**Kick-off: moving watchdog with a camera**

A sculpture park wants a free-standing kinetic camera sculpture for its lawn: a watchdog that reacts when a visitor comes near, and films him. It should read as a dog put together from everyday things of house and garage, with its workings in plain view. It will tour for ten years, so every part must be bought new or remade from drawings. Second-hand finds are out.

We build one piece this year.

**What it must do**
- Notice a visitor and answer with one slow movement out and back, 15 to 25 s each way.
- Nod its head through at least 30°, and move its tail through at least 25° at the same time.
- Let us aim the head by hand, 90° to each side and 30° up and down.
- Carry the park's camera: C-mount, 50 × 90 × 50 mm, 0.3 kg, 12 V, 3 W. A visitor 3 m away must be in focus.

**Limits**
- Parked: 1.8 m long, 0.6 m wide and 1.0 m high at most. Two people carry it, so 22 kg at most.
- The head comes off by hand and travels in its own case.
- Own 12 V battery, 45 W. One charge lasts an eight-hour day with 100 visitors.
- It stands on level grass, unanchored, and must survive a shower before it is carried in.
- Visitors stay behind a rope 1.5 m away. One button must stop everything.

**Money and means**
Materials and bought parts should stay under €4,000. We are a two-person wood and metal workshop. One piece cannot pay for moulds or dies, and we have no time to develop a drive of our own.

## Design

**What the brief really loads**

The forces are small; the overhang is not. I estimate the head with its camera at 1.6 kg and its bracket at 0.8 kg. With the head looking ahead, they hang about 0.41 m and 0.13 m in front of the neck's top pivot: 15.7 N × 0.41 m + 7.8 N × 0.13 m = 7.5 N·m. The neck must hold that at rest without power and turn slowly under it.

**A chair for a body**

Splayed legs, a seat and a spindle back read as an animal at once. A whole seat is only about 440 mm deep, though, and the neck with its drive needs nearly twice that. So the seat is built as two halves, 541 mm apart, bridged by two 25 × 20 × 1.5 mm steel tubes and a plywood plank of 830 × 310 × 18 mm. A welded frame would be stiffer but would lose the chair. The middle spindle becomes the tail, hinged on its own stump.

The battery stands on the rear seat. Its 2.1 kg act 0.77 m behind the front feet, which gives 1.6 kg·m. The head gives about 0.5 kg·m the other way.

**One screw that makes the head nod**

A vertical actuator would lift the head but not tilt it, and would need a second motor. A scissor jack contains both movements. With the head on the saddle, it would only rise and fall. With the head on the front upper arm, it turns with that arm.

The arms are 160 mm between pivots and swing from 80° to 42°, so the head turns 38°. It bows as the jack rises and rears as it sinks. The nut travels 2 × 160 × (cos 42° − cos 80°) = 182 mm.

The arms are 2.5 mm S235 channels, laser-cut and bent. The upper ones nest in the lower ones with 0.3 mm play each side. Toothed ends with a 16 mm pitch radius keep the arms symmetrical at foot and saddle.

**The screw and its changing thrust**

At the top, the screw force is the overhang less the work of lifting 2.4 kg: (7.5 − 1.3) N·m / 0.315 m = 20 N. Towards the bottom the thrust reverses. The rear trunnion therefore has a 51101 thrust bearing on each side, held shut by a 50 N wave washer.

The Tr 12 × 3 thread has a 5.2° lead angle. At a friction of 0.12, the friction angle is about 7°, so it holds without a brake. Its plain driven end carries the bearings, the yoke and most of the sleeve, so we cut the thread on the lathe.

**A drill that follows the elbow**

Turning the screw against 20 N takes 20 N × 5.25 mm × tan 12.3° = 0.02 N·m. A bought 12 V drill drive unit is rated at 1.5 N·m. It is far too strong, but it is cheap, ready-made and belongs in a garage. Run at 200 rpm, it moves the nut 10 mm/s, or 18 s a stroke. Its clutch is pinned on the lowest notch, 0.5 N·m, which still lets 380 to 490 N onto the screw, depending on its grease. It slips at 3.4 A; the controller caps the motor at 3 A, so the motor stalls first, and the clutch is left for jolts and for a failed cap.

The rear elbow moves 91 mm back and 51 mm down. A drill fixed to the plank would need a sliding shaft and a second joint. Hung on the elbow, it would load the jack. On a two-wheeled roller skate it simply follows: the axle rolls 108 mm, and one universal joint works between 10.5° and 3.4°.

About 1.5 kg on wheels 83 mm apart rights itself with only 0.6 N·m, too close to the clutch's 0.5. A telescopic stay, hinged on parallel cross pins at plank and drill, keeps the drill upright.

**The tail comes free**

A cord from the front lower arm runs under the skate's axle to the tail. The arm draws in 26 mm; on a 45 mm lever that is about 33°. The tail's own weight keeps the cord taut, and a pin in its fork stops it before it can fall forwards.

**A head that can be aimed, focused and taken off**

The post pans in a cup. A pin in a groove ends the pan at 100° each way, before the cable pulls taut. A cross bolt clamps the tilt.

The large glass eye is the only lens. Its focal length is 61 mm, so focusing from infinity to 3 m moves the image 1.3 mm. The camera's sled slides ±3 mm and is clamped from below.

Tray and hood are bent aluminium sheet, 1.5 and 1.2 mm thick, which keeps the overhang light. Foam rings seal both ends of the hood. Two thumb screws hold the bracket, and the head's cable unplugs and draws out through the bracket plate.

**How one piece gets made**

- Sheet steel and aluminium are laser-cut and bent; the jack's foot and saddle and the bracket are welded.
- Drill shells, skate, housing ends and boxes are PA12, sintered from powder, because moulds are ruled out. Bearing and axle seats are machined true afterwards.
- Chair parts are turned, sawn, routed, or glued and steamed over simple forms.
- Drive unit, chuck, bearings, sensors, relay, connectors and battery are bought.

**Power, signals and stopping**

The battery feeds a 10 A fuse and a main relay. The stop button breaks the relay's coil and so cuts everything behind it. Two inductive sensors watch the rear lower arm, and each can stop its own direction without the controller.

The cables of head and sensors run clipped under the plank and enter the control box through its floor, away from rain. The drill has a loose loop of cord.

**Assembly and service**

Glue the chair halves and join them with the rails. Weld the foot, rivet the arms with their teeth in mesh, run in the screw, and bolt the jack to the plank and the plank to the rails. Close the shells round the drive unit in a bead of silicone, seal the pack on likewise, fit the skate, pin the joint to the screw and add the stay. Bracket, head, controls, battery and tail follow. The battery is charged in place by changing its two receptacles.

**Check against the brief**

The model below still lacks the fence and the screw's collar called for at the jack, which hold up its release, and the head's travelling case.

- Nod: met, 38°. Tail: met by calculation, about 33°.
- Noticing a visitor: an infrared sensor under the hood is read while the head rests; to be tested.
- Time: 18 s each way by calculation; to be tested.
- Aim: met, 100° each way to the sides. The tilt gives 35° up and down from the bracket. With a bracket that dips 7° when parked, the head would look only 28° above the horizon, 2° too little. The adapter's pin holes are therefore placed so that the bracket dips only 3°: 35° − 3° = 32° upwards, and 38° downwards.
- Camera: it fits on its sled, and focus at 3 m lies within the sled's travel; to be tested.
- Parked size: met, 1,580 × 505 × 912 mm with the head 35° aside, about 930 mm high over the arch of the head's cable, and about 1.62 m long looking ahead. Aimed 90° left it is 0.62 m wide, and 32° up about 1.09 m high, so the head must be turned back first. In motion the head rears above 1 m.
- Mass: about 17 kg estimated; to be weighed.
- Head off by hand: to be tested, since the thumb screws have locking patches. Its travelling case isn't in the model yet and must be drawn.
- Power: about 21 W running, from an estimated 1.5 A for the motor and 0.26 A for the head. Left alone, starts may reach 5 A, which with the head makes 63 W. The controller therefore caps the motor's draw at 3 A: (3 + 0.26) A × 12 V = 39 W, which leaves 6 W for the relay's coil, limit sensors and board; their data sheets must confirm it. Whether the motor then starts reliably is to be tested.
- Battery day: 1.5 Ah for 100 movements and 2.1 Ah for the head, out of 7 Ah, before the relay's coil; to be tested.
- Standing unanchored: met on firm level ground, forwards with 1.6 against 0.5 kg·m; sideways, battery and turned head hang about 1 cm outside the feet, 0.05 kg·m against some 2. How far the feet sink into grass, and what wind it bears, must be worked out.
- Shower: to be tested. Vents would let the rain into the drill, so its shells have none, and silicone seals them at their seam and round gearbox, trigger, selector and pack. Behind the chuck, only the spindle's bearing keeps water out of the gearbox; unless that is sealed, it needs a lip seal. Whether the motor can do without vents isn't shown: 100 movements of 36 s at 18 W, spread over eight hours, average 2.3 W of heat, but visitors in close succession bring nearly 18 W. The pauses it then needs must be worked out; its warmth is to be tested too. The drill's flush socket on the plank and the stop button in the control box's lid are sealed types. Otherwise head and control box are sealed or open only downwards.
- Stop button: met, as motor, controller and head all lie behind the relay that it opens.
- Cost: not costed; the parts list must be priced against the €4,000 before release. The bought drive unit, printed nylon and bent sheet serve it.
- Ten years: every part in the model is bought new or drawn; the wear of nut, teeth and cord is still to be calculated.

The jack is unguarded and relies on the rope. The controller backs off when the current rises, at an estimated 120 N on a finger between the arms; that is untested and no safety function. A barred fence with a gate, too narrow between its bars for a child to slip through, must take the rope's place 1.5 m away; a guard on the jack itself would have to stay open for the swinging neck. Until then, guarding the jack is missed: the park must agree to the fence, and its height, the gap between its bars and its footing on the grass have to be worked out. A sleeve stops the nut 8 mm past the raised end, but the lowered end has only its sensor; a collar pinned to the screw just past that point must be added before release.

design.py (build123d, millimetres) builds the pieces and their assembly, and ends with product, the parts list, where each made piece names the folder of its shop programs. Its other words: bodies: what moves as one, the first standing still; joins: how the copies of a body hold; joints: a tree, each at 0 in the pose drawn; stops: copies that meet at the end of a range; loops: pins that close a linkage; couples: gears, screws, belts and cables; cables: drawn only; order: each copy with the way it comes from, and how far; show: about six seconds of the product at work; yearly: how many are made in a year; spec: the ratings, loads, sizes and flows of such a product; drives: what moves each axis; tools: tool points with their payload. Part 1 of 4:

FILE: design.py
"""Kinetic camera sculpture: a surveillance housing on a scissor jack, worked by a drill on a roller skate, on a sawn chair."""

import functools
import math

from build123d import *


# Chair
SEAT_Z, SEAT_T = 440, 9
FRONT_CUT, FRONT_HALF = 137, 208  # sawn edge of the front half: its y and half its width
NOSE_Y, NOSE_HALF, NOSE_FLAT, NOSE_R, NOSE_ANGLE = -8, 190, 50, 80, 53  # the front edge rolls down from here
SEAT_BLANK_W, NOSE_TRIM = 420, 1  # as it leaves the form, and what the router takes off its front edge
REAR_CUT, REAR_HALF, REAR_END = 678, 212, 903
BATTEN_X, BATTEN_W, BATTEN_H, BATTEN_R = 126, 58, 36, 2
BATTEN_Z = SEAT_Z - SEAT_T - BATTEN_H
BATTEN_Y = {"front": (-2, FRONT_CUT), "rear": (REAR_CUT, 826)}
CLEAT_T, CLEAT_INSET = 22, 8
LEG_TOP = {"front": Vector(125, 36, BATTEN_Z), "rear": Vector(131, 800, BATTEN_Z)}
LEG_FOOT = {"front": Vector(166, -12, 0), "rear": Vector(180, 958, 0)}  # the feet stand in the grass
LEG_D, LEG_FOOT_D, LEG_FOOT_R, LEG_TENON_D, LEG_TENON, SOCKET_POINT = 34, 24, 4, 30, 26, 118  # the tenons stand on the coned floors of their sockets
SPINDLE_D, SPINDLE_BELLY, SPINDLE_LOW_D, SPINDLE_TOP_D = 21, (68, 135), 12, 10
SPINDLE_LOW, SPINDLE_TOP = 22, 15  # tenons
SOCKET_Y, SOCKET_R, SOCKET_STEP = 866, 470, 6.1  # arc of the seven sockets in the seat
CREST_Y, CREST_Z, CREST_R, CREST_T, CREST_H = 941, 794, 295, 20, 50  # top rail
CREST_ROUND, CREST_ANGLE, CREST_LEAN, CREST_STEP = 5, 98, 9.5, 13.5
CREST_BLOCK, BLOCK_HOLE = (44, 18, 19), (4.2, 8.2)
STUMP_H, TAIL_PIN_H, TAIL_L, TAIL_RISE = 73, 17, 222, 25
TAIL_ROOT, TAIL_EYE_AT, TAIL_EYE_H, TAIL_EYE_L, TAIL_EYE_R = 12, 30, 34, 40, 3.45
TAIL_FALL, TAIL_LIFT = 65, 42  # it would balance at 58
SPUR_L, SPUR_D, TAIL_STOP_AT = 12, 4, 9  # the tongue's tapered spur meets a pin in the fork
CORD_D, HOOK_L, HOOK_LOOP, HOOK_WIRE, HOOK_DIP = 2.5, 132, (62, 7), 1.6, 14
FORK_D, FORK_DEPTH, FORK_END, TONGUE_D, TONGUE_T, TAIL_PIN_D = 14, 19, 6, 10, 5, 4
FORK_SLOT, SHANK_D, SHANK_L = TONGUE_T + 0.2, 8, 25
GLUE, SLIP, TIGHT, CHAMFER = 0.1, 0.1, 0.02, 0.5  # play of a glued seat and of a slip fit; interference of a plug's pin; broken edge

# Body
RAIL_X, RAIL_W, RAIL_H, RAIL_WALL, RAIL_R, RAIL_INSET = 138, 25, 20, 1.5, 2, 2
RAIL_SCREW_Y = {"front": (76, 112), "rear": (704, 750)}
PLANK_W, PLANK_L, PLANK_T = 310, 830, 18
PLANK_Z = SEAT_Z + RAIL_H + PLANK_T
PLANK_BOLT_Y = (275, 603)
STRIP_W, STRIP_T, STRIP_Y = 112, 4, 12
TRACK_Z = PLANK_Z + STRIP_T

# Jack
JACK_Y, ARM_L, ARM_ANGLE, ARM_LOW = 121, 160, 80, 42
STEEL_T, BEND_R, NEST = 2.5, 2, 0.3  # sheet, inside radius, side play between nested channels
PITCH_R, TEETH, ADDENDUM, DEDENDUM, BACKLASH = 16, 10, 2.5, 3, 0.5  # stub teeth of the arms' sectors
LOWER_W = 38
UPPER_W = LOWER_W - 2 * (STEEL_T + NEST)
WEB, FLANGE, EYE_R, WEB_FROM, WEB_SHORT = 16, 13, 13.5, 22, 16  # web and open edge from the pivot line; ends of the web
LIP, LIP_FROM, LIP_TO = 9, 46, 138
GRIPPER_AT, CORD_SLOT = 44, 7  # the tail's cord is gripped at the top of this slot in the front arm, and runs free through the rear arm's
GRIPPER_H, GRIPPER_L = 8, 8
RIVET_D, BUSH_D, TRUNNION_D, PIVOT_PLAY = 8, 12, 18, 0.2  # the rivets close on bushes, on which the arms turn
FOOT_L, FOOT_W, FOOT_WAIST, FOOT_T, FOOT_BOLT_Y = 140, 86, 60, 3, 54
SHIM = (56, 22)  # under each end of the foot, in a window of the strip
CHEEK_H, CHEEK_TIP, CHEEK_WING, CHEEK_FLARE, PIVOT_H = 38, 6, 42, 27, 26
CHEEK_TAB, TAB_PLAY = (24, 2.5), 0.2  # a tab of each cheek stands in a slot of the foot
COACH_HEAD, COACH_NECK = (20, 4.5), (8.2, 5)  # DIN 603 M8
CHEEK_X = LOWER_W / 2 + NEST
SADDLE_L, SADDLE_UP, SADDLE_DOWN = 56, 23, 12
PAD, PAD_R, PAD_GROOVE = (28, 44, 17), 4, (10, 9)
PIVOT_Z = TRACK_Z + FOOT_T + PIVOT_H
REACH, RISE = ARM_L * math.cos(math.radians(ARM_ANGLE)), ARM_L * math.sin(math.radians(ARM_ANGLE))
ELBOW_Y, ELBOW_Z, SADDLE_Z = PITCH_R + REACH, PIVOT_Z + RISE, PIVOT_Z + 2 * RISE
SCREW_D, SCREW_PITCH, SCREW_L, SCREW_THREAD, SCREW_CHAMFER, SCREW_RELIEF = 12, 3, 414, 318, 1, 5  # Tr 12 x 3, ISO 2904
THREAD_ANGLE, CREST_ROOM, FLANK_PLAY = 30, 0.25, 0.1  # the play comes off the screw's flanks
SCREW_PITCH_D, SCREW_ROOT_D = SCREW_D - SCREW_PITCH / 2, SCREW_D - SCREW_PITCH - 2 * CREST_ROOM
NUT_BORE_D, NUT_ROOT_D = SCREW_D - SCREW_PITCH, SCREW_D + 2 * CREST_ROOM
TRUNNION_HEAD_D, TRUNNION_HEAD, TRUNNION_FLATS = 22, 4, 14
CLIP_D, CLIP_T, CLIP_LAND = 12, 1.3, 2.5  # DIN 6799 E-clip
THRUST, THRUST_SEAT_BORE = (12, 26, 9), 13  # a thrust bearing 51101 on each side of the plain trunnion
THRUST_SEAT_D = THRUST[1] + SLIP  # spot faces that centre the bearings' standing rings
PRELOAD_SPRING = (16, 12.3, 1.5)  # a wave spring keeps both bearings shut with 50 N; the jack asks 20 at most
OVERRUN = 8  # of the nut past its limit sensor, until it meets the sleeve
SLEEVE_D, SLEEVE_L, CROSS_PIN_D = 16, round(2 * ELBOW_Y - TRUNNION_FLATS - THRUST[2] - PRELOAD_SPRING[2] - OVERRUN), 3
STROKE = 2 * (ARM_L * math.cos(math.radians(ARM_LOW)) - REACH)  # of the nut

# Limit sensors: each sees the rear lower arm's far flange until that runs past it at one end of the stroke
LIMIT_D, LIMIT_L, LIMIT_GAP, LIMIT_ADJUST, LIMIT_NUT = 5, 28, 1, 4, (8, 2.5)
LIMIT_EDGES = [(34, ARM_ANGLE, WEB - BEND_R + LIMIT_D / 2), (24, ARM_LOW, -FLANGE - LIMIT_D / 2)]  # jack raised, jack lowered: radius, the arm's angle, and the place across the arm where its edge has left the sensor's face
LIMIT_X, LIMIT_Y, LIMIT_T, LIMIT_H, LIMIT_FOOT, LIMIT_SCREW_X = -33, (132, 166), 2, 70, 33, (-45, -60)

# Universal joint
YOKE_D, YOKE_L, YOKE_SEAT, YOKE_THROAT, YOKE_EAR, EAR_R, BLOCK, BLOCK_T, JOINT_PIN_D = 18, 28, 16, 8, 8, 3, 10, 8, 3
ROD_D, ROD_END, ROD_SLEEVE_D, ROD_SLEEVE_L = 8, 274, 12, 46
HITCH = Vector(0, JACK_Y + ELBOW_Y + TRUNNION_FLATS / 2 + THRUST[2] + YOKE_L, ELBOW_Z)

# Drill, in its own frame: y along the spindle from the universal joint, z toward the pack
DRILL_PITCH, SHELL_WALL, SHELL_PLAY = 10.5, 2.5, 0.25
SHELL_SLANT = 40  # a shell stands aslant in its own frame, as it does in the powder bed
BODY_ROWS = [(333, 54, 54.2, 26.5), (352, 58, 68, 26), (462, 58, 68, 26), (482, 55, 64, 25), (496, 47, 54, 22), (503, 36, 40, 17)]  # y, width, height, corner
GRIP_ROWS = [(8, 468, 37, 50, 16), (45, 474, 36, 48, 16), (82, 480, 35, 45, 16), (122, 485, 37, 47, 16)]  # z, y, width, length, corner
HEEL_AT, HEEL_LEAN, HEEL = (0, 487, 146), 8, (60, 70, 20)
PACK_H, PACK_STEM = 51, (22, 30, 40)
CHUCK_Y, SPINDLE_Y, GEARBOX_Y, MOTOR_Y, MOTOR_L = 248, 300, 334, 372, 57
GEARBOX_D, MOTOR_D, RING_D, SUN_D, STAGE = 46, 37.6, 40, 7, 6.7  # two stages, 45 : 1
MOTOR_TAB_Y, MOTOR_TAB_Z, CORD_END = 436, 13, 480
KEY_Y, KEY_D, KEY_T = 346, 52, 6  # the gearbox's flange with two flats
RIB_Y = (360, 420)  # ribs that carry gearbox and motor, and take the stay's screws
SKATE_SCREW_Y = (RIB_Y[0], 440)  # clear of the axle
CHUCK_SCREW, CHUCK_SCREW_Y = (5, 16, 7.8, 3.3), 280.5  # left-handed: it keeps the chuck on in reverse
CLUTCH_LOCK, CLUTCH_LOCK_AT = (4, 10), Vector(0, 320, -24)  # pins the clutch ring on its lowest notch
RIM_SCREWS = [(378, 28), (378, -28), (468, -27)]
SHELL_SCREWS = [*RIM_SCREWS, (482, 20), (483, 103)]
SCREW_WELL_D, SCREW_LIP_X = 6.2, 12  # the wells of the rim screws open outward from here, so that they end in a blunt lip
SWITCH = ((-9, 9), (463, 491), (48, 88))
TRIGGER, SELECTOR = ((-7, 7), (438, SWITCH[1][0]), (52, 76)), ((-19, 19), (455, 464), (42, 48))

# Skate
WHEEL_D, WHEEL_W, WHEEL_X, WHEEL_RIBS = 50, 29, 27, 20
BEARING = (6, 19, 6)  # 626
BEARING_AT, AXLE_D, AXLE_THREAD = (2, 15), 8, 10  # from the wheel's inner face
SPACER = (10, BEARING[0] + SLIP, BEARING_AT[1] - BEARING_AT[0] - BEARING[2])
AXLE_Y, SKATE_Z, SKATE_T, SKATE_W, SKATE_Y = 422, -38, 6, 76, (350, 462)
LUG_X, LUG_W, LUG_DROP, SKATE_SCREW_X = 20, 10, 9, 9
BEARING_GRIP = 0.08
DRILL = Pos(HITCH) * Rot(X=-DRILL_PITCH)
AXLE_Z = (TRACK_Z + WHEEL_D / 2 - HITCH.Z + AXLE_Y * math.sin(math.radians(DRILL_PITCH))) / math.cos(math.radians(DRILL_PITCH))
AXLE = (DRILL * Pos(0, AXLE_Y, AXLE_Z)).position
HITCH_LOW = PIVOT_Z + ARM_L * math.sin(math.radians(ARM_LOW)) - AXLE.Z
SKATE_RUN = HITCH.Y + STROKE / 2 + math.sqrt(AXLE_Y**2 + AXLE_Z**2 - HITCH_LOW**2) - AXLE.Y

# Stay
STAY_X, STAY_Y, STAY_PIVOT_H, STAY_BASE = 62, 268, 23, (28, 76)
STAY_ROD_D, STAY_ROD, STAY_TUBE_D, STAY_TUBE_WALL = 8, (-5, 200), 16, 1.5
STAY_GRIP_D, STAY_GRIP, STAY_GLAND, STAY_PISTON, STAY_HEAD, STAY_SEAT = 21, (20, 85), 24, 16, 22, 12
STAY_SCREW_Y, STAY_EAR_X, STAY_EYE_D = 13, 9, 4.2
STAY_PIN_D, STAY_PIN_HEAD, STAY_PIN_THREAD, STAY_PLATE_T, STAY_PAD = 8, (14, 2), (4, 10), 3.7, 0.8
PISTON_D = STAY_TUBE_D - 2 * STAY_TUBE_WALL - 0.3
STAY_FOOT = Vector(STAY_X, STAY_Y, PLANK_Z + STAY_PIVOT_H)
STAY_TOP = (DRILL * Pos(STAY_X, sum(RIB_Y) / 2, 0)).position
STAY_L = (STAY_TOP - STAY_FOOT).length

# Bracket, in its own frame: the origin on the plate's back, -y along the tube
BRACKET_AT, BRACKET_DIP = (0, 50, 757), 3  # parked, the head still looks 32 degrees up
PLATE, PLATE_R, PLATE_BOLT_Z, PLATE_HOLES = (68, 22, 118), 5, 47, (23, 42)
RECESS, RECESS_Z, HOLLOW = (56, 9, 28), 41, (56, 9, 44)
RECESS_R, HOLLOW_R, PLATE_CHAMFER = 4, 6, 1.5
CABLE_HOLE, CABLE_HOLE_D = (-22, PLATE_HOLES[1]), 11  # a spare screw hole, opened up beside the adapter: it passes the plug of the head's cable
TUBE_D, TUBE_WALL, TUBE_Z, TUBE_SEAT, TUBE_FACE, ROOT_D, ROOT_L = 35, 2, -2, 10, 14, 46, 14
CUP_Y, CUP_D, CUP_UP, CUP_DOWN, CUP_ROUND = -183, 46, 20, 29, 10
STEM_D, STEM_L, POST_D, POST_W, TILT_H, TILT_R, LUG_T = 20, 26, 28, 22, 13, 10, 10
TUBE_SEAT_D, CUP_BORE, LOCK_D, LOCK_Z, STEM_THREAD, LUG_PLAY, TILT_HOLE = TUBE_D + 0.2, STEM_L + 2, 5, 12, (6, 15), 0.04, 6.2
WAVE_WASHER = (12, 6.4, 0.5)  # DIN 137
STOP_SLOPE, TILT_RANGE = 31, 35  # the slopes of the cradle's rib end the tilt on the post
ADAPTER_H, ADAPTER_LAP, ADAPTER_ON = 110, 18, (58, 126)  # channel between plate and arm
ADAPTER_PINS, TUBE_PIN_AT, SHORT_PIN_L = [(4, 68), (4, 112)], 4.5, 8  # pins place the adapter on the arm and clock the tube for welding
PAN_RANGE, PAN_STOP_Z, PAN_STOP_R, PAN_GROOVE = 100, -3, 12, (5, 5)  # a pin in the stem ends the pan before the cable is taut
PAN, TILT = 35, 1
COLLAR_W, COLLAR_T, COLLAR_LAP, COLLAR_END = 13, 4, 110, 56
COLLAR_HOLES, COLLAR_HOLE_D, KEEPER_AT, KEEPER_T, KEEPER_W = (20, 45, 70, 95), 3, 47, 0.4, 5
LEAD_W, LEAD_T, LEAD_L, LEAD_EYE, EYELET_D, TAG_RING_D = 13, 3, 78, 70, 5, 28
COLLAR_R = 0.98 * ROOT_D / 2

# Housing, in its own frame: the origin under the floor above the tilt bolt, -y toward the window
FLOOR_H, CRADLE, CRADLE_Y, CRADLE_BOLTS = 15, (64, 156, 4), -58, ((-25, 25), (-48, -126))
CRADLE_R, RIB_KNEE, RIB_END = 6, -90, -130
HOOD_T, HOOD_W, HOOD_H, HOOD_R, HOOD_LIP, HOOD_TIP = 1.2, 140, 120, 56, 12, -380
TRAY_T, TRAY_FLOOR, TRAY_TOP, TRAY_LEDGE, LEDGE_Z = 1.5, 39, 54, 67, 42
FRONT_Y, BACK_Y, BEZEL_T, FRAME_T, CAP_L, SPIGOT = -324, -22, 14, 18, 34, 18
SEAL_T, SEAL_IN, SEAL_OUT = 5, 2, 1  # foam rings between the ends and the hood: width, depth of their rebates and squeeze
HOOD_SCREW_X, HOOD_SCREW_IN, BEZEL_SCREW = 62.5, 9, (60, 56)
LENS_Z, LENS_D, LENS_OPEN, LENS_RIM, LENS_BULGE = 66, 62, 58, 3, 17
WINDOW_T, GASKET_T, WINDOW_RIM, HEAD_SOCKET_Z, SENSOR, SENSOR_Z = 3, 3, 4, 84, (23, 30, 9), 111.5
BEZEL_ROUND = (4, 7)  # its outer edge, and the edge round the window
HEAD_PLUG, HEAD_SOCKET = (10, 32), (8, 3.5, 7)  # M8 connector, IEC 61076-2-104; the socket's thread, hexagon and nose
SPLITTER, SPLITTER_Y = (30, 16, 10), -68  # a finger reaches it when the rear cap is off
# The glass eye is the camera's only lens: the image of a visitor 3 m away falls on the sensor, 17.526 behind the C-mount's flange
GLASS_INDEX, VISITOR, C_MOUNT, MOUNT_RING, IRIS_TUBE, IRIS_D = 1.52, 3000, 17.526, (34, 8), (30, 26), 4
FOCAL = ((LENS_OPEN / 2 - 1) ** 2 + LENS_BULGE**2) / (2 * LENS_BULGE) / (GLASS_INDEX - 1)
IMAGE_Y = FRONT_Y + LENS_RIM + 1 / (1 / FOCAL - 1 / VISITOR) - (LENS_BULGE + LENS_RIM) / GLASS_INDEX
SLED_L, SLED_W, SLED_FOOT, CAMERA, FOCUS_TRAVEL = 80, 50, 18, (50, 90, 50), 6
SLED_Y = round(IMAGE_Y - C_MOUNT + MOUNT_RING[1] + CAMERA[1] / 2)

# Controls
BOX_AT, BOX, BOX_WALL, LID_T = (-90, 712, PLANK_Z), (52, 96, 60), 2, 4
BOARD, BOARD_H, BOARD_HOLES, BOARD_SCREW_D = (45, 76, 1.6), 12, (18.5, 34), 3.2
BOX_SCREW_Y, LID_SCREWS, LID_SPACER_D, LID_WINDOW = 18, (21.5, 43.5), 5.4, (42, 78)
BOX_SLOT, BOX_SLOT_Y = (28, 8), -42  # the cables from under the plank come up through the floor, where no rain gets in
RELAY_AT, RELAY_SCREW_Y, FUSE_AT = (-139, 722, PLANK_Z), 30, (-92, 800, PLANK_Z)
OUTLET_AT, OUTLET, OUTLET_BODY_D, OUTLET_SCREW_Y = (99, 687, PLANK_Z), (80, 80, 6), 44, 30
PLUG_KEY = (2, 4, 10)  # a rib in the outlet's well lets the plug in one way only
SHOE_FLOOR, SHOE_WALL, SHOE_H, SHOE_PLAY, SHOE_BOLTS = 4, 2.5, 18, 0.5, [(18, -55), (18, 45)]  # the battery's tray
BATTERY, BATTERY_AT, TAB_X, TAB_Y = (65, 151, 94), (-190, 755, SEAT_Z + SHOE_FLOOR), 22, -68
TAB, TAB_H, BATTERY_BASE = (4.8, 10, 0.8), 3, (64, 150)  # Faston 187
STRAP_Y, STRAP_W, STRAP_T, STRAP_REACH, STRAP_HOLES, STRAP_PAD_L = 795, 25, 1.5, 52, (46, 7.5), 56
LOOM_X, LOOM_HOLE_Y, LOOM_HOLE_D, LOOM_D, CABLE_CLIP_Y = -70, 190, 16, 10, (280, 430, 580)  # the cables of head and limit sensors run under the plank

M4_CLEAR, M5_CLEAR, M6_CLEAR = 4.5, 5.5, 6.6
LOW = (Align.CENTER, Align.CENTER, Align.MIN)
X, Y, Z = Vector(1, 0, 0), Vector(0, 1, 0), Vector(0, 0, 1)
SIDES = (1, -1)


# Features and sketches that many pieces use

def place(at, way, x_way=None):
    """A frame at a point, with its z along way."""
    return Plane(at, x_dir=x_way, z_dir=way).location


def point(frame, x=0, y=0, z=0):
    return (frame * Pos(x, y, z)).position


def way(frame, v):
    return point(frame, *v) - frame.position


def polar(r, degrees):
    return r * math.cos(math.radians(degrees)), r * math.sin(math.radians(degrees))


def boss(at, along, d, length, mode=Mode.ADD):
    with Locations(place(at, along)):
        Cylinder(d / 2, length, align=LOW, mode=mode)


def bore(at, along, d, depth):
    boss(at, along, d, depth, Mode.SUBTRACT)


def slot(plane, length, width, depth):
    """Cuts a slot with round ends along the plane's x, down from the plane."""
    with BuildSketch() as sketch:
        SlotOverall(length, width)
    extrude(plane * sketch.face(), amount=-depth, mode=Mode.SUBTRACT)


def block(xs, ys, zs, mode=Mode.ADD, play=0):
    with Locations(tuple(sum(span) / 2 for span in (xs, ys, zs))):
        Box(*(abs(b - a) + 2 * play for a, b in (xs, ys, zs)), mode=mode)


def about(size, middle=0):
    return middle - size / 2, middle + size / 2


def outline(points, plane=Plane.XY, radius=0):
    """A closed polygon; radius rounds its corners, one for all or one for each."""
    radii = radius if isinstance(radius, (list, tuple)) else [radius] * len(points)
    with BuildSketch() as sketch:
        with BuildLine():
            Polyline(*points, close=True)
        make_face()
        for corner, r in zip(points, radii):
            if r:
                fillet(sketch.vertices().sort_by_distance(Vector(corner))[0], r)
    face = sketch.face()
    return plane * (face if face.normal_at().Z > 0 else -face)


def mirrored(half):
    return [*half, *((-x, y) for x, y in reversed(half) if x)]


def turned(profile, radius=0):
    """Half the section of a round piece about z, from (radius, z) points."""
    return outline(profile, Plane.XZ, radius)


def rounded(width, height, r, plane=Plane.XY):
    with BuildSketch() as sketch:
        RectangleRounded(width, height, r)
    return plane * sketch.face()


def bent(section, plane):
    """The section of a bent sheet, from (corners of its middle line, thickness, inside radii)."""
    corners, thickness, radii = section
    with BuildSketch() as sketch:
        with BuildLine():
            FilletPolyline(*corners, radius=[r + thickness / 2 for r in radii])
        trace(line_width=thickness)
    return plane * sketch.face()


def channel(width, top, bottom, thickness=STEEL_T, r=BEND_R):
    """A U of that outer width, with its back at top and its edges at bottom."""
    x, y = (width - thickness) / 2, top - math.copysign(thickness / 2, top - bottom)
    return [(-x, bottom), (-x, y), (x, y), (x, bottom)], thickness, [r, r]


def across(y):
    """The plane across a piece at y: x stays x, and the sketch's y is z."""
    return Plane.XZ.offset(-y)


# Chair and body

CREST = Pos(0, CREST_Y, CREST_Z) * Rot(X=-CREST_LEAN) * Pos(0, -CREST_R, 0)
CREST_SOCKETS = {k: Vector(*polar(CREST_R, 90 - k * CREST_STEP)) for k in range(-3, 4)}
SEAT_SOCKETS = {k: Vector(0, SOCKET_Y - SOCKET_R, SEAT_Z) + Vector(*polar(SOCKET_R, 90 - k * SOCKET_STEP)) for k in range(-3, 4)}
SPINDLE_WAYS = {k: (point(CREST, *CREST_SOCKETS[k]) - SEAT_SOCKETS[k]).normalized() for k in range(-3, 4)}
SPINDLE_L = round((point(CREST, *CREST_SOCKETS[2]) - SEAT_SOCKETS[2]).length) + SPINDLE_TOP
SPINDLES = [k for k in SEAT_SOCKETS if k]


def sided(v, side):
    return Vector(side * v.X, v.Y, v.Z)


def leg_way(end, side):
    return sided((LEG_FOOT[end] - LEG_TOP[end]).normalized(), side)


def leg_length(end):
    """To where the rim of the foot meets the floor."""
    down = leg_way(end, 1)
    return (BATTEN_Z - (LEG_FOOT_D / 2 - LEG_FOOT_R) * math.hypot(down.X, down.Y) - LEG_FOOT_R * (1 + down.Z)) / -down.Z


def seat_sockets(top):
    """(mouth, way, diameter, depth) of the spindles' sockets in a board whose upper face is the origin and lies at top."""
    mouths = {k: SEAT_SOCKETS[k] + SPINDLE_WAYS[k] * ((top - SEAT_Z) / SPINDLE_WAYS[k].Z) - Z * top for k in SEAT_SOCKETS}
    return [(mouths[k] + SPINDLE_WAYS[k] * 3, -SPINDLE_WAYS[k], SPINDLE_LOW_D, CLEAT_T + 12) for k in mouths]


def seat_screws(end):
    return [(side * RAIL_X, y) for side in SIDES for y in RAIL_SCREW_Y[end]]


def front_outline():
    """The seat's front half from above: its front corners are quarters of an ellipse."""
    reach = (NOSE_R + SEAT_T) * math.sin(math.radians(NOSE_ANGLE)) - NOSE_TRIM
    with BuildSketch() as sketch:
        add(outline(mirrored([(NOSE_HALF, NOSE_Y), (FRONT_HALF, FRONT_CUT)])))
        with Locations((0, NOSE_Y)):
            Rectangle(2 * NOSE_FLAT, 2 * reach)
            with GridLocations(2 * NOSE_FLAT, 0, 2, 1):
                Ellipse(NOSE_HALF - NOSE_FLAT, reach)
    return sketch.face()


def make_front_seat():
    """Moulded plywood: nine 1 mm veneers, glued in a form with the front rolled down, then routed."""
    with BuildPart() as seat:
        block(about(SEAT_BLANK_W), (NOSE_Y, FRONT_CUT), (-SEAT_T, 0))
        revolve(seat.faces().sort_by(Axis.Y)[0], Axis((0, NOSE_Y, -SEAT_T - NOSE_R), X), NOSE_ANGLE)
        extrude(front_outline(), amount=NOSE_R, both=True, mode=Mode.INTERSECT)
        for at in seat_screws("front"):
            bore(at, -Z, M5_CLEAR, SEAT_T)
    return seat.part


def rear_outline(inset=0):
    with BuildSketch() as sketch:
        with BuildLine():
            corner, back = (REAR_HALF - 20 - inset, 822), (138, REAR_END - 26 - inset)
            Line((-REAR_HALF + inset, REAR_CUT), (REAR_HALF - inset, REAR_CUT))
            for side in SIDES:
                flank = Line((side * (REAR_HALF - inset), REAR_CUT), (side * corner[0], corner[1]))
                TangentArc(flank @ 1, (side * back[0], back[1]), tangent=flank % 1)
            ThreePointArc(back, (0, REAR_END - inset), (-back[0], back[1]))
        make_face()
    return sketch.face()


SHOE_HOLES = [(BATTERY_AT[0] + x, BATTERY_AT[1] + y) for x, y in SHOE_BOLTS]


def make_rear_seat():
    with BuildPart() as seat:
        extrude(rear_outline(), amount=SEAT_T, dir=-Z)
        for at in seat_screws("rear"):
            bore(at, -Z, M5_CLEAR, SEAT_T)
        for at in SHOE_HOLES:
            bore(at, -Z, M4_CLEAR, SEAT_T)
        for hole in seat_sockets(SEAT_Z):
            bore(*hole)
    return seat.part


def make_back_cleat():
    with BuildPart() as cleat:
        extrude(rear_outline(CLEAT_INSET), amount=CLEAT_T, dir=-Z)
        split(bisect_by=across(BATTEN_Y["rear"][1]), keep=Keep.BOTTOM)
        for hole in seat_sockets(SEAT_Z - SEAT_T):
            bore(*hole)
    return cleat.part


def batten_holes(end, side):
    """(mouth, way, diameter, depth) from the middle of the batten's underside at its front end."""
    origin = Vector(side * BATTEN_X, BATTEN_Y[end][0], BATTEN_Z)
    pilots = [(Vector(side * RAIL_X, y, BATTEN_Z + BATTEN_H) - origin, -Z, 3.5, 28) for y in RAIL_SCREW_Y[end]]
    return [(sided(LEG_TOP[end], side) - origin + leg_way(end, side) * 8, -leg_way(end, side), LEG_TENON_D, LEG_TENON + 8), *pilots]


def make_batten(end, side):
    with BuildPart() as batten:
        block(about(BATTEN_W), (0, BATTEN_Y[end][1] - BATTEN_Y[end][0]), (0, BATTEN_H))
        fillet(batten.edges().filter_by(Axis.Y), BATTEN_R)
        for hole in batten_holes(end, side):
            bore(*hole)
        mouth, along, d, depth = batten_holes(end, side)[0]
        with Locations(place(mouth + along * depth, along)):
            Cone(d / 2, 0, d / 2 / math.tan(math.radians(SOCKET_POINT / 2)), align=LOW, mode=Mode.SUBTRACT)
    return batten.part


LEG_RADII = [0, 0, 0, 0, 0, 0, LEG_FOOT_R, 0]


def leg_profile(end):
    r, length = (LEG_TENON_D - GLUE) / 2, leg_length(end)
    return [(0, -LEG_TENON), (r - 1, -LEG_TENON), (r, 1 - LEG_TENON), (r, 7), (LEG_D / 2, 30), (LEG_D / 2, 90), (LEG_FOOT_D / 2, length), (0, length)]


def make_leg(end):
    with BuildPart() as leg:
        revolve(turned(leg_profile(end), LEG_RADII), Axis.Z)
    return leg.part


SPINDLE_FOOT = [(0, -SPINDLE_LOW), ((SPINDLE_LOW_D - GLUE) / 2, -SPINDLE_LOW), ((SPINDLE_LOW_D - GLUE) / 2, 4), (SPINDLE_D / 2, SPINDLE_BELLY[0])]
SPINDLE_PROFILE = [*SPINDLE_FOOT, (SPINDLE_D / 2, SPINDLE_BELLY[1]), ((SPINDLE_TOP_D - GLUE) / 2, SPINDLE_L - 2 * SPINDLE_TOP), ((SPINDLE_TOP_D - GLUE) / 2, SPINDLE_L), (0, SPINDLE_L)]
SPINDLE_RADII = [0, 0, 0, 300, 1200, 0, 0, 0]


def make_spindle():
    with BuildPart() as spindle:
        revolve(turned(SPINDLE_PROFILE, SPINDLE_RADII), Axis.Z)
    return spindle.part


STUMP_PROFILE = [*SPINDLE_FOOT, (SPINDLE_D / 2, STUMP_H), (0, STUMP_H)]


def make_stump():
    """What is left of the middle spindle."""
    with BuildPart() as stump:
        revolve(turned(STUMP_PROFILE), Axis.Z)
        bore((0, 0, STUMP_H), -Z, SHANK_D, SHANK_L + 1)
    return stump.part


TAIL_PROFILE = [(0, TAIL_ROOT), (7, TAIL_ROOT), (SPINDLE_D / 2, TAIL_ROOT + 4), (SPINDLE_D / 2, 70), (6, TAIL_ROOT + TAIL_L), (0, TAIL_ROOT + TAIL_L)]
TAIL_RADII = [0, 0, 0, 0, 2, 0]
TAIL_HOLES = [((0, -SPINDLE_D / 2, TAIL_EYE_AT), Y, 2, SPINDLE_D - 2.5), ((0, 0, TAIL_ROOT), Z, SHANK_D, SHANK_L + 1)]


def make_tail():
    """The rest of the middle spindle; its origin is the hinge pin."""
    with BuildPart() as tail:
        revolve(turned(TAIL_PROFILE, TAIL_RADII), Axis.Z)
        for hole in TAIL_HOLES:
            bore(*hole)
    return tail.part


FORK_TOP, SHANK_R = TAIL_PIN_H + FORK_END, (SHANK_D - GLUE) / 2
FORK_PROFILE = [(0, -SHANK_L), (SHANK_R - CHAMFER, -SHANK_L), (SHANK_R, CHAMFER - SHANK_L), (SHANK_R, 0), (FORK_D / 2, 0), (FORK_D / 2, FORK_TOP - 1), (FORK_D / 2 - 1, FORK_TOP), (0, FORK_TOP)]
STUMP = place(SEAT_SOCKETS[0], SPINDLE_WAYS[0], X)
FORK = STUMP * Pos(0, 0, STUMP_H)
TAIL_PIN = point(FORK, z=TAIL_PIN_H)
TAIL = Pos(TAIL_PIN) * Rot(X=TAIL_RISE - 90)
SPUR_TAPER = (TONGUE_D - SPUR_D) / 2 / SPUR_L
TAIL_STOP = point(TAIL * Rot(X=TAIL_LIFT), 0, TONGUE_D / 2 - SPUR_TAPER * TAIL_STOP_AT + CROSS_PIN_D / 2 * math.hypot(1, SPUR_TAPER), -TAIL_STOP_AT)
FORK_HOLES = [((-FORK_D / 2, 0, TAIL_PIN_H), X, TAIL_PIN_D + SLIP, FORK_D + 3), (point(FORK.inverse(), *TAIL_STOP) - X * FORK_D / 2, X, CROSS_PIN_D, FORK_D + 3)]


def make_tail_fork():
    with BuildPart() as fork:
        revolve(turned(FORK_PROFILE), Axis.Z)
        block(about(FORK_SLOT), about(FORK_D), (FORK_TOP - FORK_DEPTH, FORK_TOP), Mode.SUBTRACT)
        for hole in FORK_HOLES:
            bore(*hole)
    return fork.part


TONGUE_FLAT = TAIL_ROOT - 1
TONGUE_PROFILE = [(0, -SPUR_L), (SPUR_D / 2, -SPUR_L), (TONGUE_D / 2, 0), (TONGUE_D / 2, TAIL_ROOT),
                  (SHANK_R, TAIL_ROOT), (SHANK_R, TAIL_ROOT + SHANK_L - CHAMFER), (SHANK_R - CHAMFER, TAIL_ROOT + SHANK_L), (0, TAIL_ROOT + SHANK_L)]
TONGUE_HOLES = [(-X * TONGUE_D / 2, X, TAIL_PIN_D, TONGUE_D), ((0, -SHANK_D / 2, TAIL_EYE_AT), Y, 3.2, SHANK_D + 2)]


def make_tail_tongue():
    """Its origin is the hinge pin; the cord's screw eye pins its shank in the tail."""
    with BuildPart() as tongue:
        revolve(turned(TONGUE_PROFILE), Axis.Z)
        for side in SIDES:
            block((side * TONGUE_T / 2, side * TONGUE_D), about(TONGUE_D), (-TONGUE_D, TONGUE_FLAT), Mode.SUBTRACT)
        for hole in TONGUE_HOLES:
            bore(*hole)
    return tongue.part


def crest_holes():
    ways = {k: way(CREST.inverse(), SPINDLE_WAYS[k]) for k in SPINDLES}
    sockets = [(CREST_SOCKETS[k] - ways[k] * 2, ways[k], SPINDLE_TOP_D, SPINDLE_TOP + 12) for k in SPINDLES]
    return [*sockets, (CREST_SOCKETS[0], Z, 2.8, 20)]


def make_top_rail():
    with BuildPart() as rail:
        start = Rot(Z=90 - CREST_ANGLE / 2) * Pos(CREST_R, 0, CREST_H / 2)
        revolve(start * rounded(CREST_T, CREST_H, CREST_ROUND, Plane.XZ), Axis.Z, CREST_ANGLE)
        for hole in crest_holes():
            bore(*hole)
    return rail.part


def make_rail_block():
    with BuildPart() as piece:
        Box(*CREST_BLOCK, align=(Align.CENTER, Align.CENTER, Align.MAX))
        fillet(piece.edges().filter_by(Axis.X), BATTEN_R)
        with Locations(place((0, 0, -CREST_BLOCK[2]), -Z)):
            CounterSinkHole(BLOCK_HOLE[0] / 2, BLOCK_HOLE[1] / 2, counter_sink_angle=90)
    return piece.part


def rail_holes():
    screws = [y for end in RAIL_SCREW_Y.values() for y in end]
    return [*((Vector(0, y, RAIL_H), -Z, 9, 6) for y in PLANK_BOLT_Y), *((Vector(0, y, 0), Z, 20, 9) for y in PLANK_BOLT_Y),  # the large holes let a socket or driver through
            *((Vector(0, y, RAIL_H), -Z, 12, 6) for y in screws), *((Vector(0, y, 0), Z, M5_CLEAR, 5) for y in screws)]


def make_rail():
    with BuildPart() as rail:
        with BuildSketch(across(RAIL_INSET)):
            with Locations((0, RAIL_H / 2)):
                RectangleRounded(RAIL_W, RAIL_H, RAIL_R)
                RectangleRounded(RAIL_W - 2 * RAIL_WALL, RAIL_H - 2 * RAIL_WALL, RAIL_R - RAIL_WALL, mode=Mode.SUBTRACT)
        extrude(amount=PLANK_L - 2 * RAIL_INSET, dir=Y)
        for hole in rail_holes():
            bore(*hole)
    return rail.part


PLANK_BOLTS = [(side * RAIL_X, y) for side in SIDES for y in PLANK_BOLT_Y]
JACK_BOLTS = [(0, JACK_Y + side * FOOT_BOLT_Y) for side in SIDES]
STAY_SCREWS = [(STAY_X, STAY_Y + side * STAY_SCREW_Y) for side in SIDES]
BOX_SCREWS = [(BOX_AT[0], BOX_AT[1] + side * BOX_SCREW_Y) for side in SIDES]
RELAY_SCREWS = [(RELAY_AT[0], RELAY_AT[1] + side * RELAY_SCREW_Y) for side in SIDES]
OUTLET_SCREWS = [(OUTLET_AT[0], OUTLET_AT[1] + side * OUTLET_SCREW_Y) for side in SIDES]
FUSE_SCREW = (FUSE_AT[0], FUSE_AT[1] + 15)
STRAP_SCREWS = {side: [(BATTERY_AT[0] + side * STRAP_HOLES[0], STRAP_Y + k * STRAP_HOLES[1]) for k in SIDES] for side in SIDES}
LIMIT_SCREWS = [(x, sum(LIMIT_Y) / 2) for x in LIMIT_SCREW_X]
PLANK_HOLES = {9: PLANK_BOLTS + JACK_BOLTS, 4: STAY_SCREWS, LOOM_HOLE_D: [(LOOM_X, LOOM_HOLE_Y)]}
PLANK_SLOT, PLANK_SLOT_AT = (BOX_SLOT[0] + 4, BOX_SLOT[1] + 3), (BOX_AT[0], BOX_AT[1] + BOX_SLOT_Y)
OUTLET_HOLE_D = OUTLET_BODY_D + 1
PLANK_PILOTS, PILOT_D, PILOT_DEPTH = [*BOX_SCREWS, *RELAY_SCREWS, *OUTLET_SCREWS, FUSE_SCREW, *STRAP_SCREWS[1], *LIMIT_SCREWS], 2, 15


def make_plank():
    with BuildPart() as plank:
        block(about(PLANK_W), (0, PLANK_L), (-PLANK_T, 0))
        for d, places in PLANK_HOLES.items():
            with Locations(*places):
                Hole(d / 2)
        with Locations(OUTLET_AT[:2]):
            Hole(OUTLET_HOLE_D / 2)
        slot(Plane(PLANK_SLOT_AT), *PLANK_SLOT, PLANK_T)
        with Locations(*PLANK_PILOTS):
            Hole(PILOT_D / 2, PILOT_DEPTH)
    return plank.part


def make_track_strip():
    with BuildPart() as strip:
        with BuildSketch():
            with Locations((0, (STRIP_Y + PLANK_L) / 2)):
                Rectangle(STRIP_W, PLANK_L - STRIP_Y)
            with Locations((STAY_X, STAY_Y)):
                Rectangle(STAY_BASE[0] + 1, STAY_BASE[1] + 1, mode=Mode.SUBTRACT)
            with Locations(*JACK_BOLTS):
                Rectangle(SHIM[0] + 1, SHIM[1] + 1, mode=Mode.SUBTRACT)
            with Locations((LIMIT_X - LIMIT_FOOT / 2, sum(LIMIT_Y) / 2)):
                Rectangle(LIMIT_FOOT + 1, LIMIT_Y[1] - LIMIT_Y[0] + 1, mode=Mode.SUBTRACT)
        extrude(amount=STRIP_T)
    return strip.part


# Jack

def sector(first, count):
    """Involute teeth round an arm's root pivot; angles count from the arm's length toward its open side."""
    base, root, tip = PITCH_R * math.cos(math.radians(20)), PITCH_R - DEDENDUM, PITCH_R + ADDENDUM
    involute = lambda r: math.degrees(math.tan(a := math.acos(min(base / r, 1))) - a)
    half = lambda r: (90 / TEETH - math.degrees(BACKLASH / 4 / PITCH_R) + involute(PITCH_R) - involute(r)) * max(base / r, 1)
    with BuildSketch() as sketch:
        Circle(root)
        for k in range(count):
            flanks = [[polar(r, 90 + first + k * 360 / TEETH + side * half(r)) for r in (root - 1, base, PITCH_R + 0.5, tip)] for side in SIDES]
            with BuildLine():
                for flank in flanks:
                    Line(*flank[:2])
                    ThreePointArc(*flank[1:])
                for end in (0, -1):
                    Line(flanks[0][end], flanks[1][end])
            make_face()
    return sketch.face()


def arm_section(width, lip, flange=FLANGE):
    corners, thickness, radii = channel(width, WEB, -flange)
    if not lip:
        return corners, thickness, radii
    x, y = corners[-1][0], STEEL_T / 2 - FLANGE
    return [(-x - lip, y), (-x, y), *corners[1:3], (x, y), (x + lip, y)], thickness, [BEND_R] * 4


def make_arm(width, lip=0):
    """A channel along z with its web toward +y. One flange has a tooth where the other has a gap, so two such arms mesh."""
    edge, end = WEB - STEEL_T - BEND_R, ARM_L - WEB_SHORT
    with BuildPart() as arm:
        extrude(bent(arm_section(width, 0), Plane.XY.offset(WEB_FROM)), amount=end - WEB_FROM, dir=Z)
        if lip:
            block(about(width), (-FLANGE, STEEL_T + BEND_R - FLANGE), (LIP_FROM - STEEL_T, LIP_TO + STEEL_T), Mode.SUBTRACT)
            extrude(bent(arm_section(width, lip), Plane.XY.offset(LIP_FROM)), amount=LIP_TO - LIP_FROM, dir=Z)
        for side in SIDES:
            with BuildSketch(Plane.YZ.offset(side * (width - STEEL_T) / 2)):
                add(sector(180 - ARM_ANGLE - (0 if side > 0 else 180 / TEETH), 3))
                Polygon((-FLANGE, 0), (edge, 0), (edge, WEB_FROM), (-FLANGE, WEB_FROM), align=None)
                Polygon((-FLANGE, end), (edge, end), (edge, ARM_L), (-FLANGE, ARM_L), align=None)
                with Locations((0, ARM_L)):
                    Circle(EYE_R)
                    Circle(TRUNNION_D / 2, mode=Mode.SUBTRACT)
                Circle(BUSH_D / 2, mode=Mode.SUBTRACT)
                with Locations((edge, 0)):
                    Rectangle(WEB, 3 * ARM_L, align=(Align.MIN, Align.CENTER), mode=Mode.SUBTRACT)
            extrude(amount=STEEL_T / 2, both=True)
        if lip:
            slot(Plane((0, WEB, GRIPPER_AT - CORD_SLOT / 2), x_dir=Z, z_dir=Y), CORD_SLOT + M6_CLEAR, M6_CLEAR, STEEL_T)
        else:
            for y, z in ADAPTER_PINS:
                bore((width / 2, y, z), -X, CROSS_PIN_D, STEEL_T)
    return arm.part


def make_lower_arm():
    return make_arm(LOWER_W, LIP)


def make_upper_arm():
    return make_arm(UPPER_W)


def make_foot_plate():
    waist = CHEEK_X + STEEL_T + 3
    with BuildPart() as plate:
        half = [(FOOT_W / 2, -FOOT_L / 2), (waist, -FOOT_WAIST / 2), (waist, FOOT_WAIST / 2), (FOOT_W / 2, FOOT_L / 2)]
        extrude(outline(mirrored(half), radius=[2, 20, 20, 2] * 2), amount=FOOT_T)
        with BuildSketch():
            with GridLocations(0, 2 * FOOT_BOLT_Y, 1, 2):
                RectangleRounded(COACH_NECK[0] + 2 * NEST, COACH_NECK[0] + 2 * NEST, CHAMFER)
            with GridLocations(2 * CHEEK_X + STEEL_T, 0, 2, 1):
                Rectangle(STEEL_T + TAB_PLAY, CHEEK_TAB[0] + TAB_PLAY)
        extrude(amount=FOOT_T, mode=Mode.SUBTRACT)
    return plate.part


def make_foot_shim():
    with BuildPart() as shim:
        extrude(rounded(*SHIM, 2), amount=STRIP_T)
        Hole(6.5)
    return shim.part


BUSH = (BUSH_D - PIVOT_PLAY, RIVET_D + PIVOT_PLAY)
FOOT_BUSH_L, SADDLE_BUSH_L = 2 * CHEEK_X, LOWER_W - 2 * STEEL_T


def make_foot_bush():
    return make_tube(*BUSH, FOOT_BUSH_L)


def make_saddle_bush():
    return make_tube(*BUSH, SADDLE_BUSH_L)


WING = polar(CHEEK_WING, 90 - CHEEK_FLARE)
CHEEK_SECTION = ([(WING[0], -FOOT_WAIST / 2 - WING[1]), (0, -FOOT_WAIST / 2), (0, FOOT_WAIST / 2), (WING[0], FOOT_WAIST / 2 + WING[1])], STEEL_T, [BEND_R] * 2)


def make_foot_cheek():
    with BuildPart() as cheek:
        extrude(bent(CHEEK_SECTION, Plane.XY), amount=CHEEK_H, dir=Z)
        block(about(STEEL_T), about(CHEEK_TAB[0]), (-CHEEK_TAB[1], 0))
        for side in SIDES:
            wing = Vector(WING[0], side * WING[1]).normalized()
            with BuildSketch(Plane((0, side * FOOT_WAIST / 2), x_dir=wing, z_dir=wing.cross(Z))):
                with BuildLine():
                    slope = RadiusArc((3, CHEEK_H), (CHEEK_WING, CHEEK_TIP), 90)
                    Polyline(slope @ 1, (CHEEK_WING + 1, CHEEK_TIP), (CHEEK_WING + 1, CHEEK_H), slope @ 0)
                make_face()
            extrude(amount=STEEL_T, both=True, mode=Mode.SUBTRACT)
            bore((-STEEL_T, side * PITCH_R, PIVOT_H), X, RIVET_D + PIVOT_PLAY, 2 * STEEL_T)
    return cheek.part


SADDLE_SECTION = channel(LOWER_W, SADDLE_UP, -SADDLE_DOWN)


def make_saddle():
    with BuildPart() as saddle:
        extrude(bent(SADDLE_SECTION, Plane.XZ), amount=SADDLE_L / 2, both=True)
        fillet(saddle.edges().filter_by(Axis.X).group_by(Axis.Z)[0], SADDLE_DOWN - 1)
        for side in SIDES:
            bore((-LOWER_W / 2, side * PITCH_R, 0), X, RIVET_D + PIVOT_PLAY, LOWER_W)
    return saddle.part


def make_saddle_pad():
    with BuildPart() as pad:
        Box(*PAD, align=LOW)
        fillet(pad.edges().filter_by(Axis.Z), PAD_R)
        block(about(PAD[0]), about(PAD_GROOVE[0]), (PAD[2] - PAD_GROOVE[1], PAD[2]), Mode.SUBTRACT)
    return pad.part


TRUNNION_GRIP = LOWER_W / 2 + NEST
CLIP_GROOVE = (-TRUNNION_GRIP - CLIP_T - 0.05, -TRUNNION_GRIP)
TRUNNION_PROFILE = [(0, TRUNNION_GRIP + TRUNNION_HEAD), (TRUNNION_HEAD_D / 2 - 2, TRUNNION_GRIP + TRUNNION_HEAD), (TRUNNION_HEAD_D / 2, TRUNNION_GRIP + TRUNNION_HEAD - 2), (TRUNNION_HEAD_D / 2, TRUNNION_GRIP),
                    ((TRUNNION_D - PIVOT_PLAY) / 2, TRUNNION_GRIP), ((TRUNNION_D - PIVOT_PLAY) / 2, 0.5 - TRUNNION_GRIP - CLIP_T - CLIP_LAND),
                    ((TRUNNION_D - PIVOT_PLAY) / 2 - 0.5, -TRUNNION_GRIP - CLIP_T - CLIP_LAND), (0, -TRUNNION_GRIP - CLIP_T - CLIP_LAND)]


def groove_width(d, inside=False):
    """Of the trapezoidal thread's groove at that diameter, in the screw or inside the nut."""
    flare = (d - SCREW_PITCH_D) * math.tan(math.radians(THREAD_ANGLE / 2))
    return SCREW_PITCH / 2 + (-flare if inside else flare + FLANK_PLAY)


def thread_turn(root_d, open_d):
    """One right-handed turn of that groove about z, from +x at z = 0."""
    half = [(d / 2, groove_width(d, root_d > open_d) / 2) for d in (root_d, open_d)]
    with BuildPart() as turn:
        with BuildLine() as path:
            Helix(SCREW_PITCH, SCREW_PITCH, SCREW_PITCH_D / 2)
        sweep(turned([*half, *((r, -z) for r, z in reversed(half))]), path.line, is_frenet=True)
    return turn.part


def make_trunnion(hole):
    with BuildPart() as trunnion:
        revolve(turned(TRUNNION_PROFILE), Axis.Z)
        revolve(turned([(CLIP_D / 2, CLIP_GROOVE[0]), (TRUNNION_D, CLIP_GROOVE[0]), (TRUNNION_D, CLIP_GROOVE[1]), (CLIP_D / 2, CLIP_GROOVE[1])]), Axis.Z, mode=Mode.SUBTRACT)
        for side in SIDES:
            bore(Y * side * TRUNNION_FLATS / 2, Y * side, THRUST_SEAT_D, TRUNNION_D)
        bore(-Y * TRUNNION_D, Y, hole, 2 * TRUNNION_D)
    return trunnion.part


SCREW_END = HITCH.Y - YOKE_L + YOKE_SEAT
SLEEVE_END = JACK_Y + ELBOW_Y - TRUNNION_FLATS / 2 - THRUST[2] - PRELOAD_SPRING[2]
SCREW_PINS = (YOKE_SEAT / 2, SCREW_END - SLEEVE_END + SLEEVE_L / 2)  # from the screw's driven end
NUT_PHASE = (SCREW_END - JACK_Y + ELBOW_Y + SCREW_PITCH / 2) % SCREW_PITCH  # where the screw's crest passes the nut's +z


def make_nut_trunnion():
    groove = thread_turn(NUT_ROOT_D, NUT_BORE_D - 2 * CREST_ROOM)
    turns = math.ceil(TRUNNION_FLATS / 2 / SCREW_PITCH)
    with BuildPart() as nut:
        add(make_trunnion(NUT_BORE_D))
        with Locations(*(place(Y * (NUT_PHASE + k * SCREW_PITCH), -Y, Z) for k in range(-turns, turns + 1))):
            add(groove, mode=Mode.SUBTRACT)
    return nut.part


def make_plain_trunnion():
    return make_trunnion(SCREW_D + SLIP)


def make_lead_screw():
    groove, start = thread_turn(SCREW_ROOT_D, SCREW_D + 2 * CREST_ROOM), SCREW_L - SCREW_THREAD
    with BuildPart() as screw:
        Cylinder(SCREW_D / 2, SCREW_L, align=LOW)
        chamfer(screw.edges().filter_by(GeomType.CIRCLE), SCREW_CHAMFER)
        with Locations(Z * (start - SCREW_RELIEF)):
            add(make_tube(2 * SCREW_D, SCREW_ROOT_D - 2 * SLIP, SCREW_RELIEF), mode=Mode.SUBTRACT)
        for z in SCREW_PINS:
            bore((-SCREW_D, 0, z), X, CROSS_PIN_D, 2 * SCREW_D)
        with Locations(*(Z * z for z in range(start - SCREW_PITCH, SCREW_L + SCREW_PITCH, SCREW_PITCH))):
            add(groove, mode=Mode.SUBTRACT)
    return screw.part


def make_thrust_sleeve():
    with BuildPart() as sleeve:
        Cylinder(SLEEVE_D / 2, SLEEVE_L, align=LOW)
        chamfer(sleeve.edges().filter_by(GeomType.CIRCLE), CHAMFER)
        Hole((SCREW_D + SLIP) / 2)
        bore((-SLEEVE_D, 0, SLEEVE_L / 2), X, CROSS_PIN_D, 2 * SLEEVE_D)
    return sleeve.part

LIMITS = [Vector(0, JACK_Y + PITCH_R, PIVOT_Z) + Vector(0, *polar(r, angle - math.degrees(math.asin(edge / r)))) for r, angle, edge in LIMIT_EDGES]
LIMIT_SECTION = ([(LIMIT_X - LIMIT_FOOT, LIMIT_T / 2), (LIMIT_X - LIMIT_T / 2, LIMIT_T / 2), (LIMIT_X - LIMIT_T / 2, LIMIT_H)], LIMIT_T, [LIMIT_T])


def make_limit_bracket():
    """Stands on the plank beside the jack's foot; its slots set the ends of the stroke."""
    with BuildPart() as bracket:
        extrude(bent(LIMIT_SECTION, across(LIMIT_Y[0])), amount=LIMIT_Y[1] - LIMIT_Y[0], dir=Y)
        fillet(bracket.edges().filter_by(Axis.X).group_by(Axis.Z)[-1], PAD_R)
        for at in LIMITS:
            slot(Plane((LIMIT_X, at.Y, at.Z - PLANK_Z), x_dir=Y, z_dir=X), LIMIT_ADJUST + M5_CLEAR, M5_CLEAR, LIMIT_T)
        with Locations(*LIMIT_SCREWS):
            Hole(1.7)
    return bracket.part


def yoke_profile(length, sleeve):
    neck = [(YOKE_D / 2, YOKE_THROAT + 5), (sleeve / 2, YOKE_THROAT + 10)] if sleeve < YOKE_D else []
    return [(0, -YOKE_EAR / 2), (YOKE_D / 2, -YOKE_EAR / 2), *neck, (sleeve / 2, length - CHAMFER), (sleeve / 2 - CHAMFER, length), (0, length)]


def make_yoke(length, sleeve, shaft):
    """Its origin is the middle of the joint; the ears stand at +x and -x."""
    with BuildPart() as yoke:
        revolve(turned(yoke_profile(length, sleeve)), Axis.Z)
        block(about(BLOCK + 2 * SLIP), about(YOKE_D), (-YOKE_EAR, YOKE_THROAT), Mode.SUBTRACT)
        with BuildSketch(Plane.YZ):
            with Locations((0, YOKE_THROAT)):
                Rectangle(YOKE_D + 2, YOKE_D, align=(Align.CENTER, Align.MAX))
            add(outline(mirrored([(YOKE_EAR / 2, -YOKE_EAR / 2), (YOKE_EAR / 2, YOKE_THROAT)]), radius=[EAR_R, 0, 0, EAR_R]), mode=Mode.SUBTRACT)
        extrude(amount=YOKE_D, both=True, mode=Mode.SUBTRACT)
        bore(-X * YOKE_D, X, JOINT_PIN_D, 2 * YOKE_D)
        bore(Z * length, -Z, shaft + SLIP, YOKE_SEAT)
        bore((-YOKE_D, 0, length - YOKE_SEAT / 2), X, CROSS_PIN_D, 2 * YOKE_D)
    return yoke.part


def make_screw_yoke():
    return make_yoke(YOKE_L, YOKE_D, SCREW_D)


def make_rod_yoke():
    return make_yoke(ROD_SLEEVE_L, ROD_SLEEVE_D, ROD_D)


def make_joint_block():
    with BuildPart() as cross:
        Box(BLOCK, BLOCK_T, BLOCK)
        for along in (X, Z):
            bore(-along * BLOCK, along, JOINT_PIN_D + SLIP, 2 * BLOCK)
    return cross.part


ROD_START = ROD_SLEEVE_L - YOKE_SEAT


def make_drive_rod():
    with BuildPart() as rod:
        Cylinder(ROD_D / 2, ROD_END - ROD_START, align=LOW)
        chamfer(rod.edges().filter_by(GeomType.CIRCLE), CHAMFER)
        bore((-ROD_D, 0, YOKE_SEAT / 2), X, CROSS_PIN_D, 2 * ROD_D)
    return rod.part


# Drill

HEEL_FRAME = Pos(HEEL_AT) * Rot(X=HEEL_LEAN)
LATCH_X, LATCH_T, LATCH_W, LATCH_L, LATCH_GIVE, BARB, BARB_Z = 26, 1.5, 24, 26, 2, 1, HEEL[2] - SHELL_WALL  # spring arms of the pack
FLANK_X, STAY_PLATE = BODY_ROWS[1][1] / 2 + STAY_PAD, (RIB_Y[1] - RIB_Y[0] + 20, 25, 5)
FLANK = Plane((FLANK_X, sum(RIB_Y) / 2, 0), x_dir=Y, z_dir=X)


def lathed(profile):
    """Half the section of a round part of the drill, from (radius, y) points."""
    return outline(profile)


@functools.cache
def drill_skin(wall=0):
    """Body, grip and heel as one solid; with a wall, the room inside them."""
    body = [rounded(w - 2 * wall, h - 2 * wall, r - wall, across(y - wall * (y == BODY_ROWS[-1][0]))) for y, w, h, r in BODY_ROWS]
    grip = [rounded(w - 2 * wall, length - 2 * wall, r - wall, Plane((0, y, z))) for z, y, w, length, r in GRIP_ROWS]
    heel = rounded(HEEL[0] - 2 * wall, HEEL[1] - 2 * wall, 11 - wall, Plane(HEEL_FRAME * Pos(0, 0, wall / 2)))
    with BuildPart() as skin:
        loft(body[:3], ruled=True)
        loft(body[2:])
        loft(grip)
        loft([grip[-1], heel], ruled=True)
        extrude(heel, amount=HEEL[2] - 1.5 * wall)
    return skin.part


@functools.cache
def drill_case():
    """Both shells as one, with ribs, bosses and the seats of what they hold."""
    with BuildPart() as room:
        add(drill_skin(SHELL_WALL))
        block(about(80), (BODY_ROWS[0][0] - 1, RIB_Y[0] + 6), about(80), Mode.SUBTRACT)
        block(about(80), about(12, RIB_Y[1]), about(80), Mode.SUBTRACT)
        for z in SWITCH[2]:
            block(about(80), (430, 520), about(5, z), Mode.SUBTRACT)
        block(about(2 * SKATE_SCREW_X + 10), about(10, SKATE_SCREW_Y[1]), (-40, -21), Mode.SUBTRACT)
        for y, z in SHELL_SCREWS:
            bore((-40, y, z), X, 9, 80)
    with BuildPart() as case:
        add(drill_skin())
        add(room.part, mode=Mode.SUBTRACT)
        bore((0, GEARBOX_Y - 2, 0), Y, GEARBOX_D + 2 * SHELL_PLAY, MOTOR_Y - GEARBOX_Y + 2)
        bore((0, MOTOR_Y, 0), Y, MOTOR_D + 2 * SHELL_PLAY, MOTOR_L)
        extrude(gearbox_key(SHELL_PLAY), amount=KEY_T / 2 + SHELL_PLAY, both=True, mode=Mode.SUBTRACT)
        for part in (SWITCH, TRIGGER, SELECTOR):
            block(*part, Mode.SUBTRACT, SHELL_PLAY)
        block(about(12), about(14, 470), (SWITCH[2][0] - 4, SWITCH[2][1] + 4), Mode.SUBTRACT)  # way for the leads
        with Locations(HEEL_FRAME):
            block(about(PACK_STEM[0]), about(PACK_STEM[1]), (0, HEEL[2]), Mode.SUBTRACT, SHELL_PLAY)
            for side in SIDES:
                block((side * (LATCH_X - LATCH_T - BARB), side * LATCH_X), about(LATCH_W), (BARB_Z, HEEL[2]), Mode.SUBTRACT, SHELL_PLAY)
        bore((0, BODY_ROWS[-1][0], 0), -Y, 8, 6)  # the cord's grommet
        for y in SKATE_SCREW_Y:
            for side in SIDES:
                bore((side * SKATE_SCREW_X, y, -40), Z, 2.3, 16)
    return case.part


def make_shell(side):
    with BuildPart() as shell:
        add(drill_case())
        split(bisect_by=Plane.YZ, keep=Keep.TOP if side > 0 else Keep.BOTTOM)
        for y, z in SHELL_SCREWS:
            if side > 0:
                bore((0, y, z), X, 3.2, 6)
                bore((6, y, z), X, SCREW_WELL_D, 30)
            else:
                bore((0, y, z), -X, 2.3, 12)
        if side > 0:
            for y, z in RIM_SCREWS:
                block((SCREW_LIP_X, FLANK_X), about(SCREW_WELL_D, y), (z, z + math.copysign(SCREW_WELL_D, z)), Mode.SUBTRACT)
            extrude(rounded(*STAY_PLATE, FLANK), amount=-SHELL_WALL)  # seat of the stay's bracket
            for y in RIB_Y:
                bore((FLANK_X, y, 0), -X, 2.3, 10)
    with BuildPart() as slanted:
        add(shell.part, rotation=(SHELL_SLANT, 0, 0))
    return slanted.part


def gearbox_key(play=0):
    with BuildSketch(across(KEY_Y)) as sketch:
        Circle(KEY_D / 2 + play)
        Rectangle(GEARBOX_D + 0.4 + 2 * play, 2 * KEY_D, mode=Mode.INTERSECT)
    return sketch.sketch


def make_gearbox_case():
    with BuildPart() as case:
        ring = RING_D / 2 + 0.1
        revolve(lathed([(14, 303), (17, 303), (17, GEARBOX_Y), (GEARBOX_D / 2, GEARBOX_Y), (GEARBOX_D / 2, MOTOR_Y), (6.5, MOTOR_Y)] + [(6.5, 368), (0, 368), (0, 303)]), Axis.Y)
        extrude(gearbox_key(), amount=KEY_T / 2, both=True)
        revolve(lathed([(0, 303), (14, 303), (14, 314), (6.1, 314), (6.1, 337.8), (ring, 337.8), (ring, 368), (0, 368)]), Axis.Y, mode=Mode.SUBTRACT)
        bore(CLUTCH_LOCK_AT, Z, CLUTCH_LOCK[0] + 2 * SLIP, CLUTCH_LOCK[1])
    return case.part


def planets(y):
    for k in range(3):
        x, z = polar((RING_D + SUN_D) / 4, 90 + 120 * k)
        boss((x, y, z), Y, (RING_D - SUN_D) / 2 - 0.2, 8)
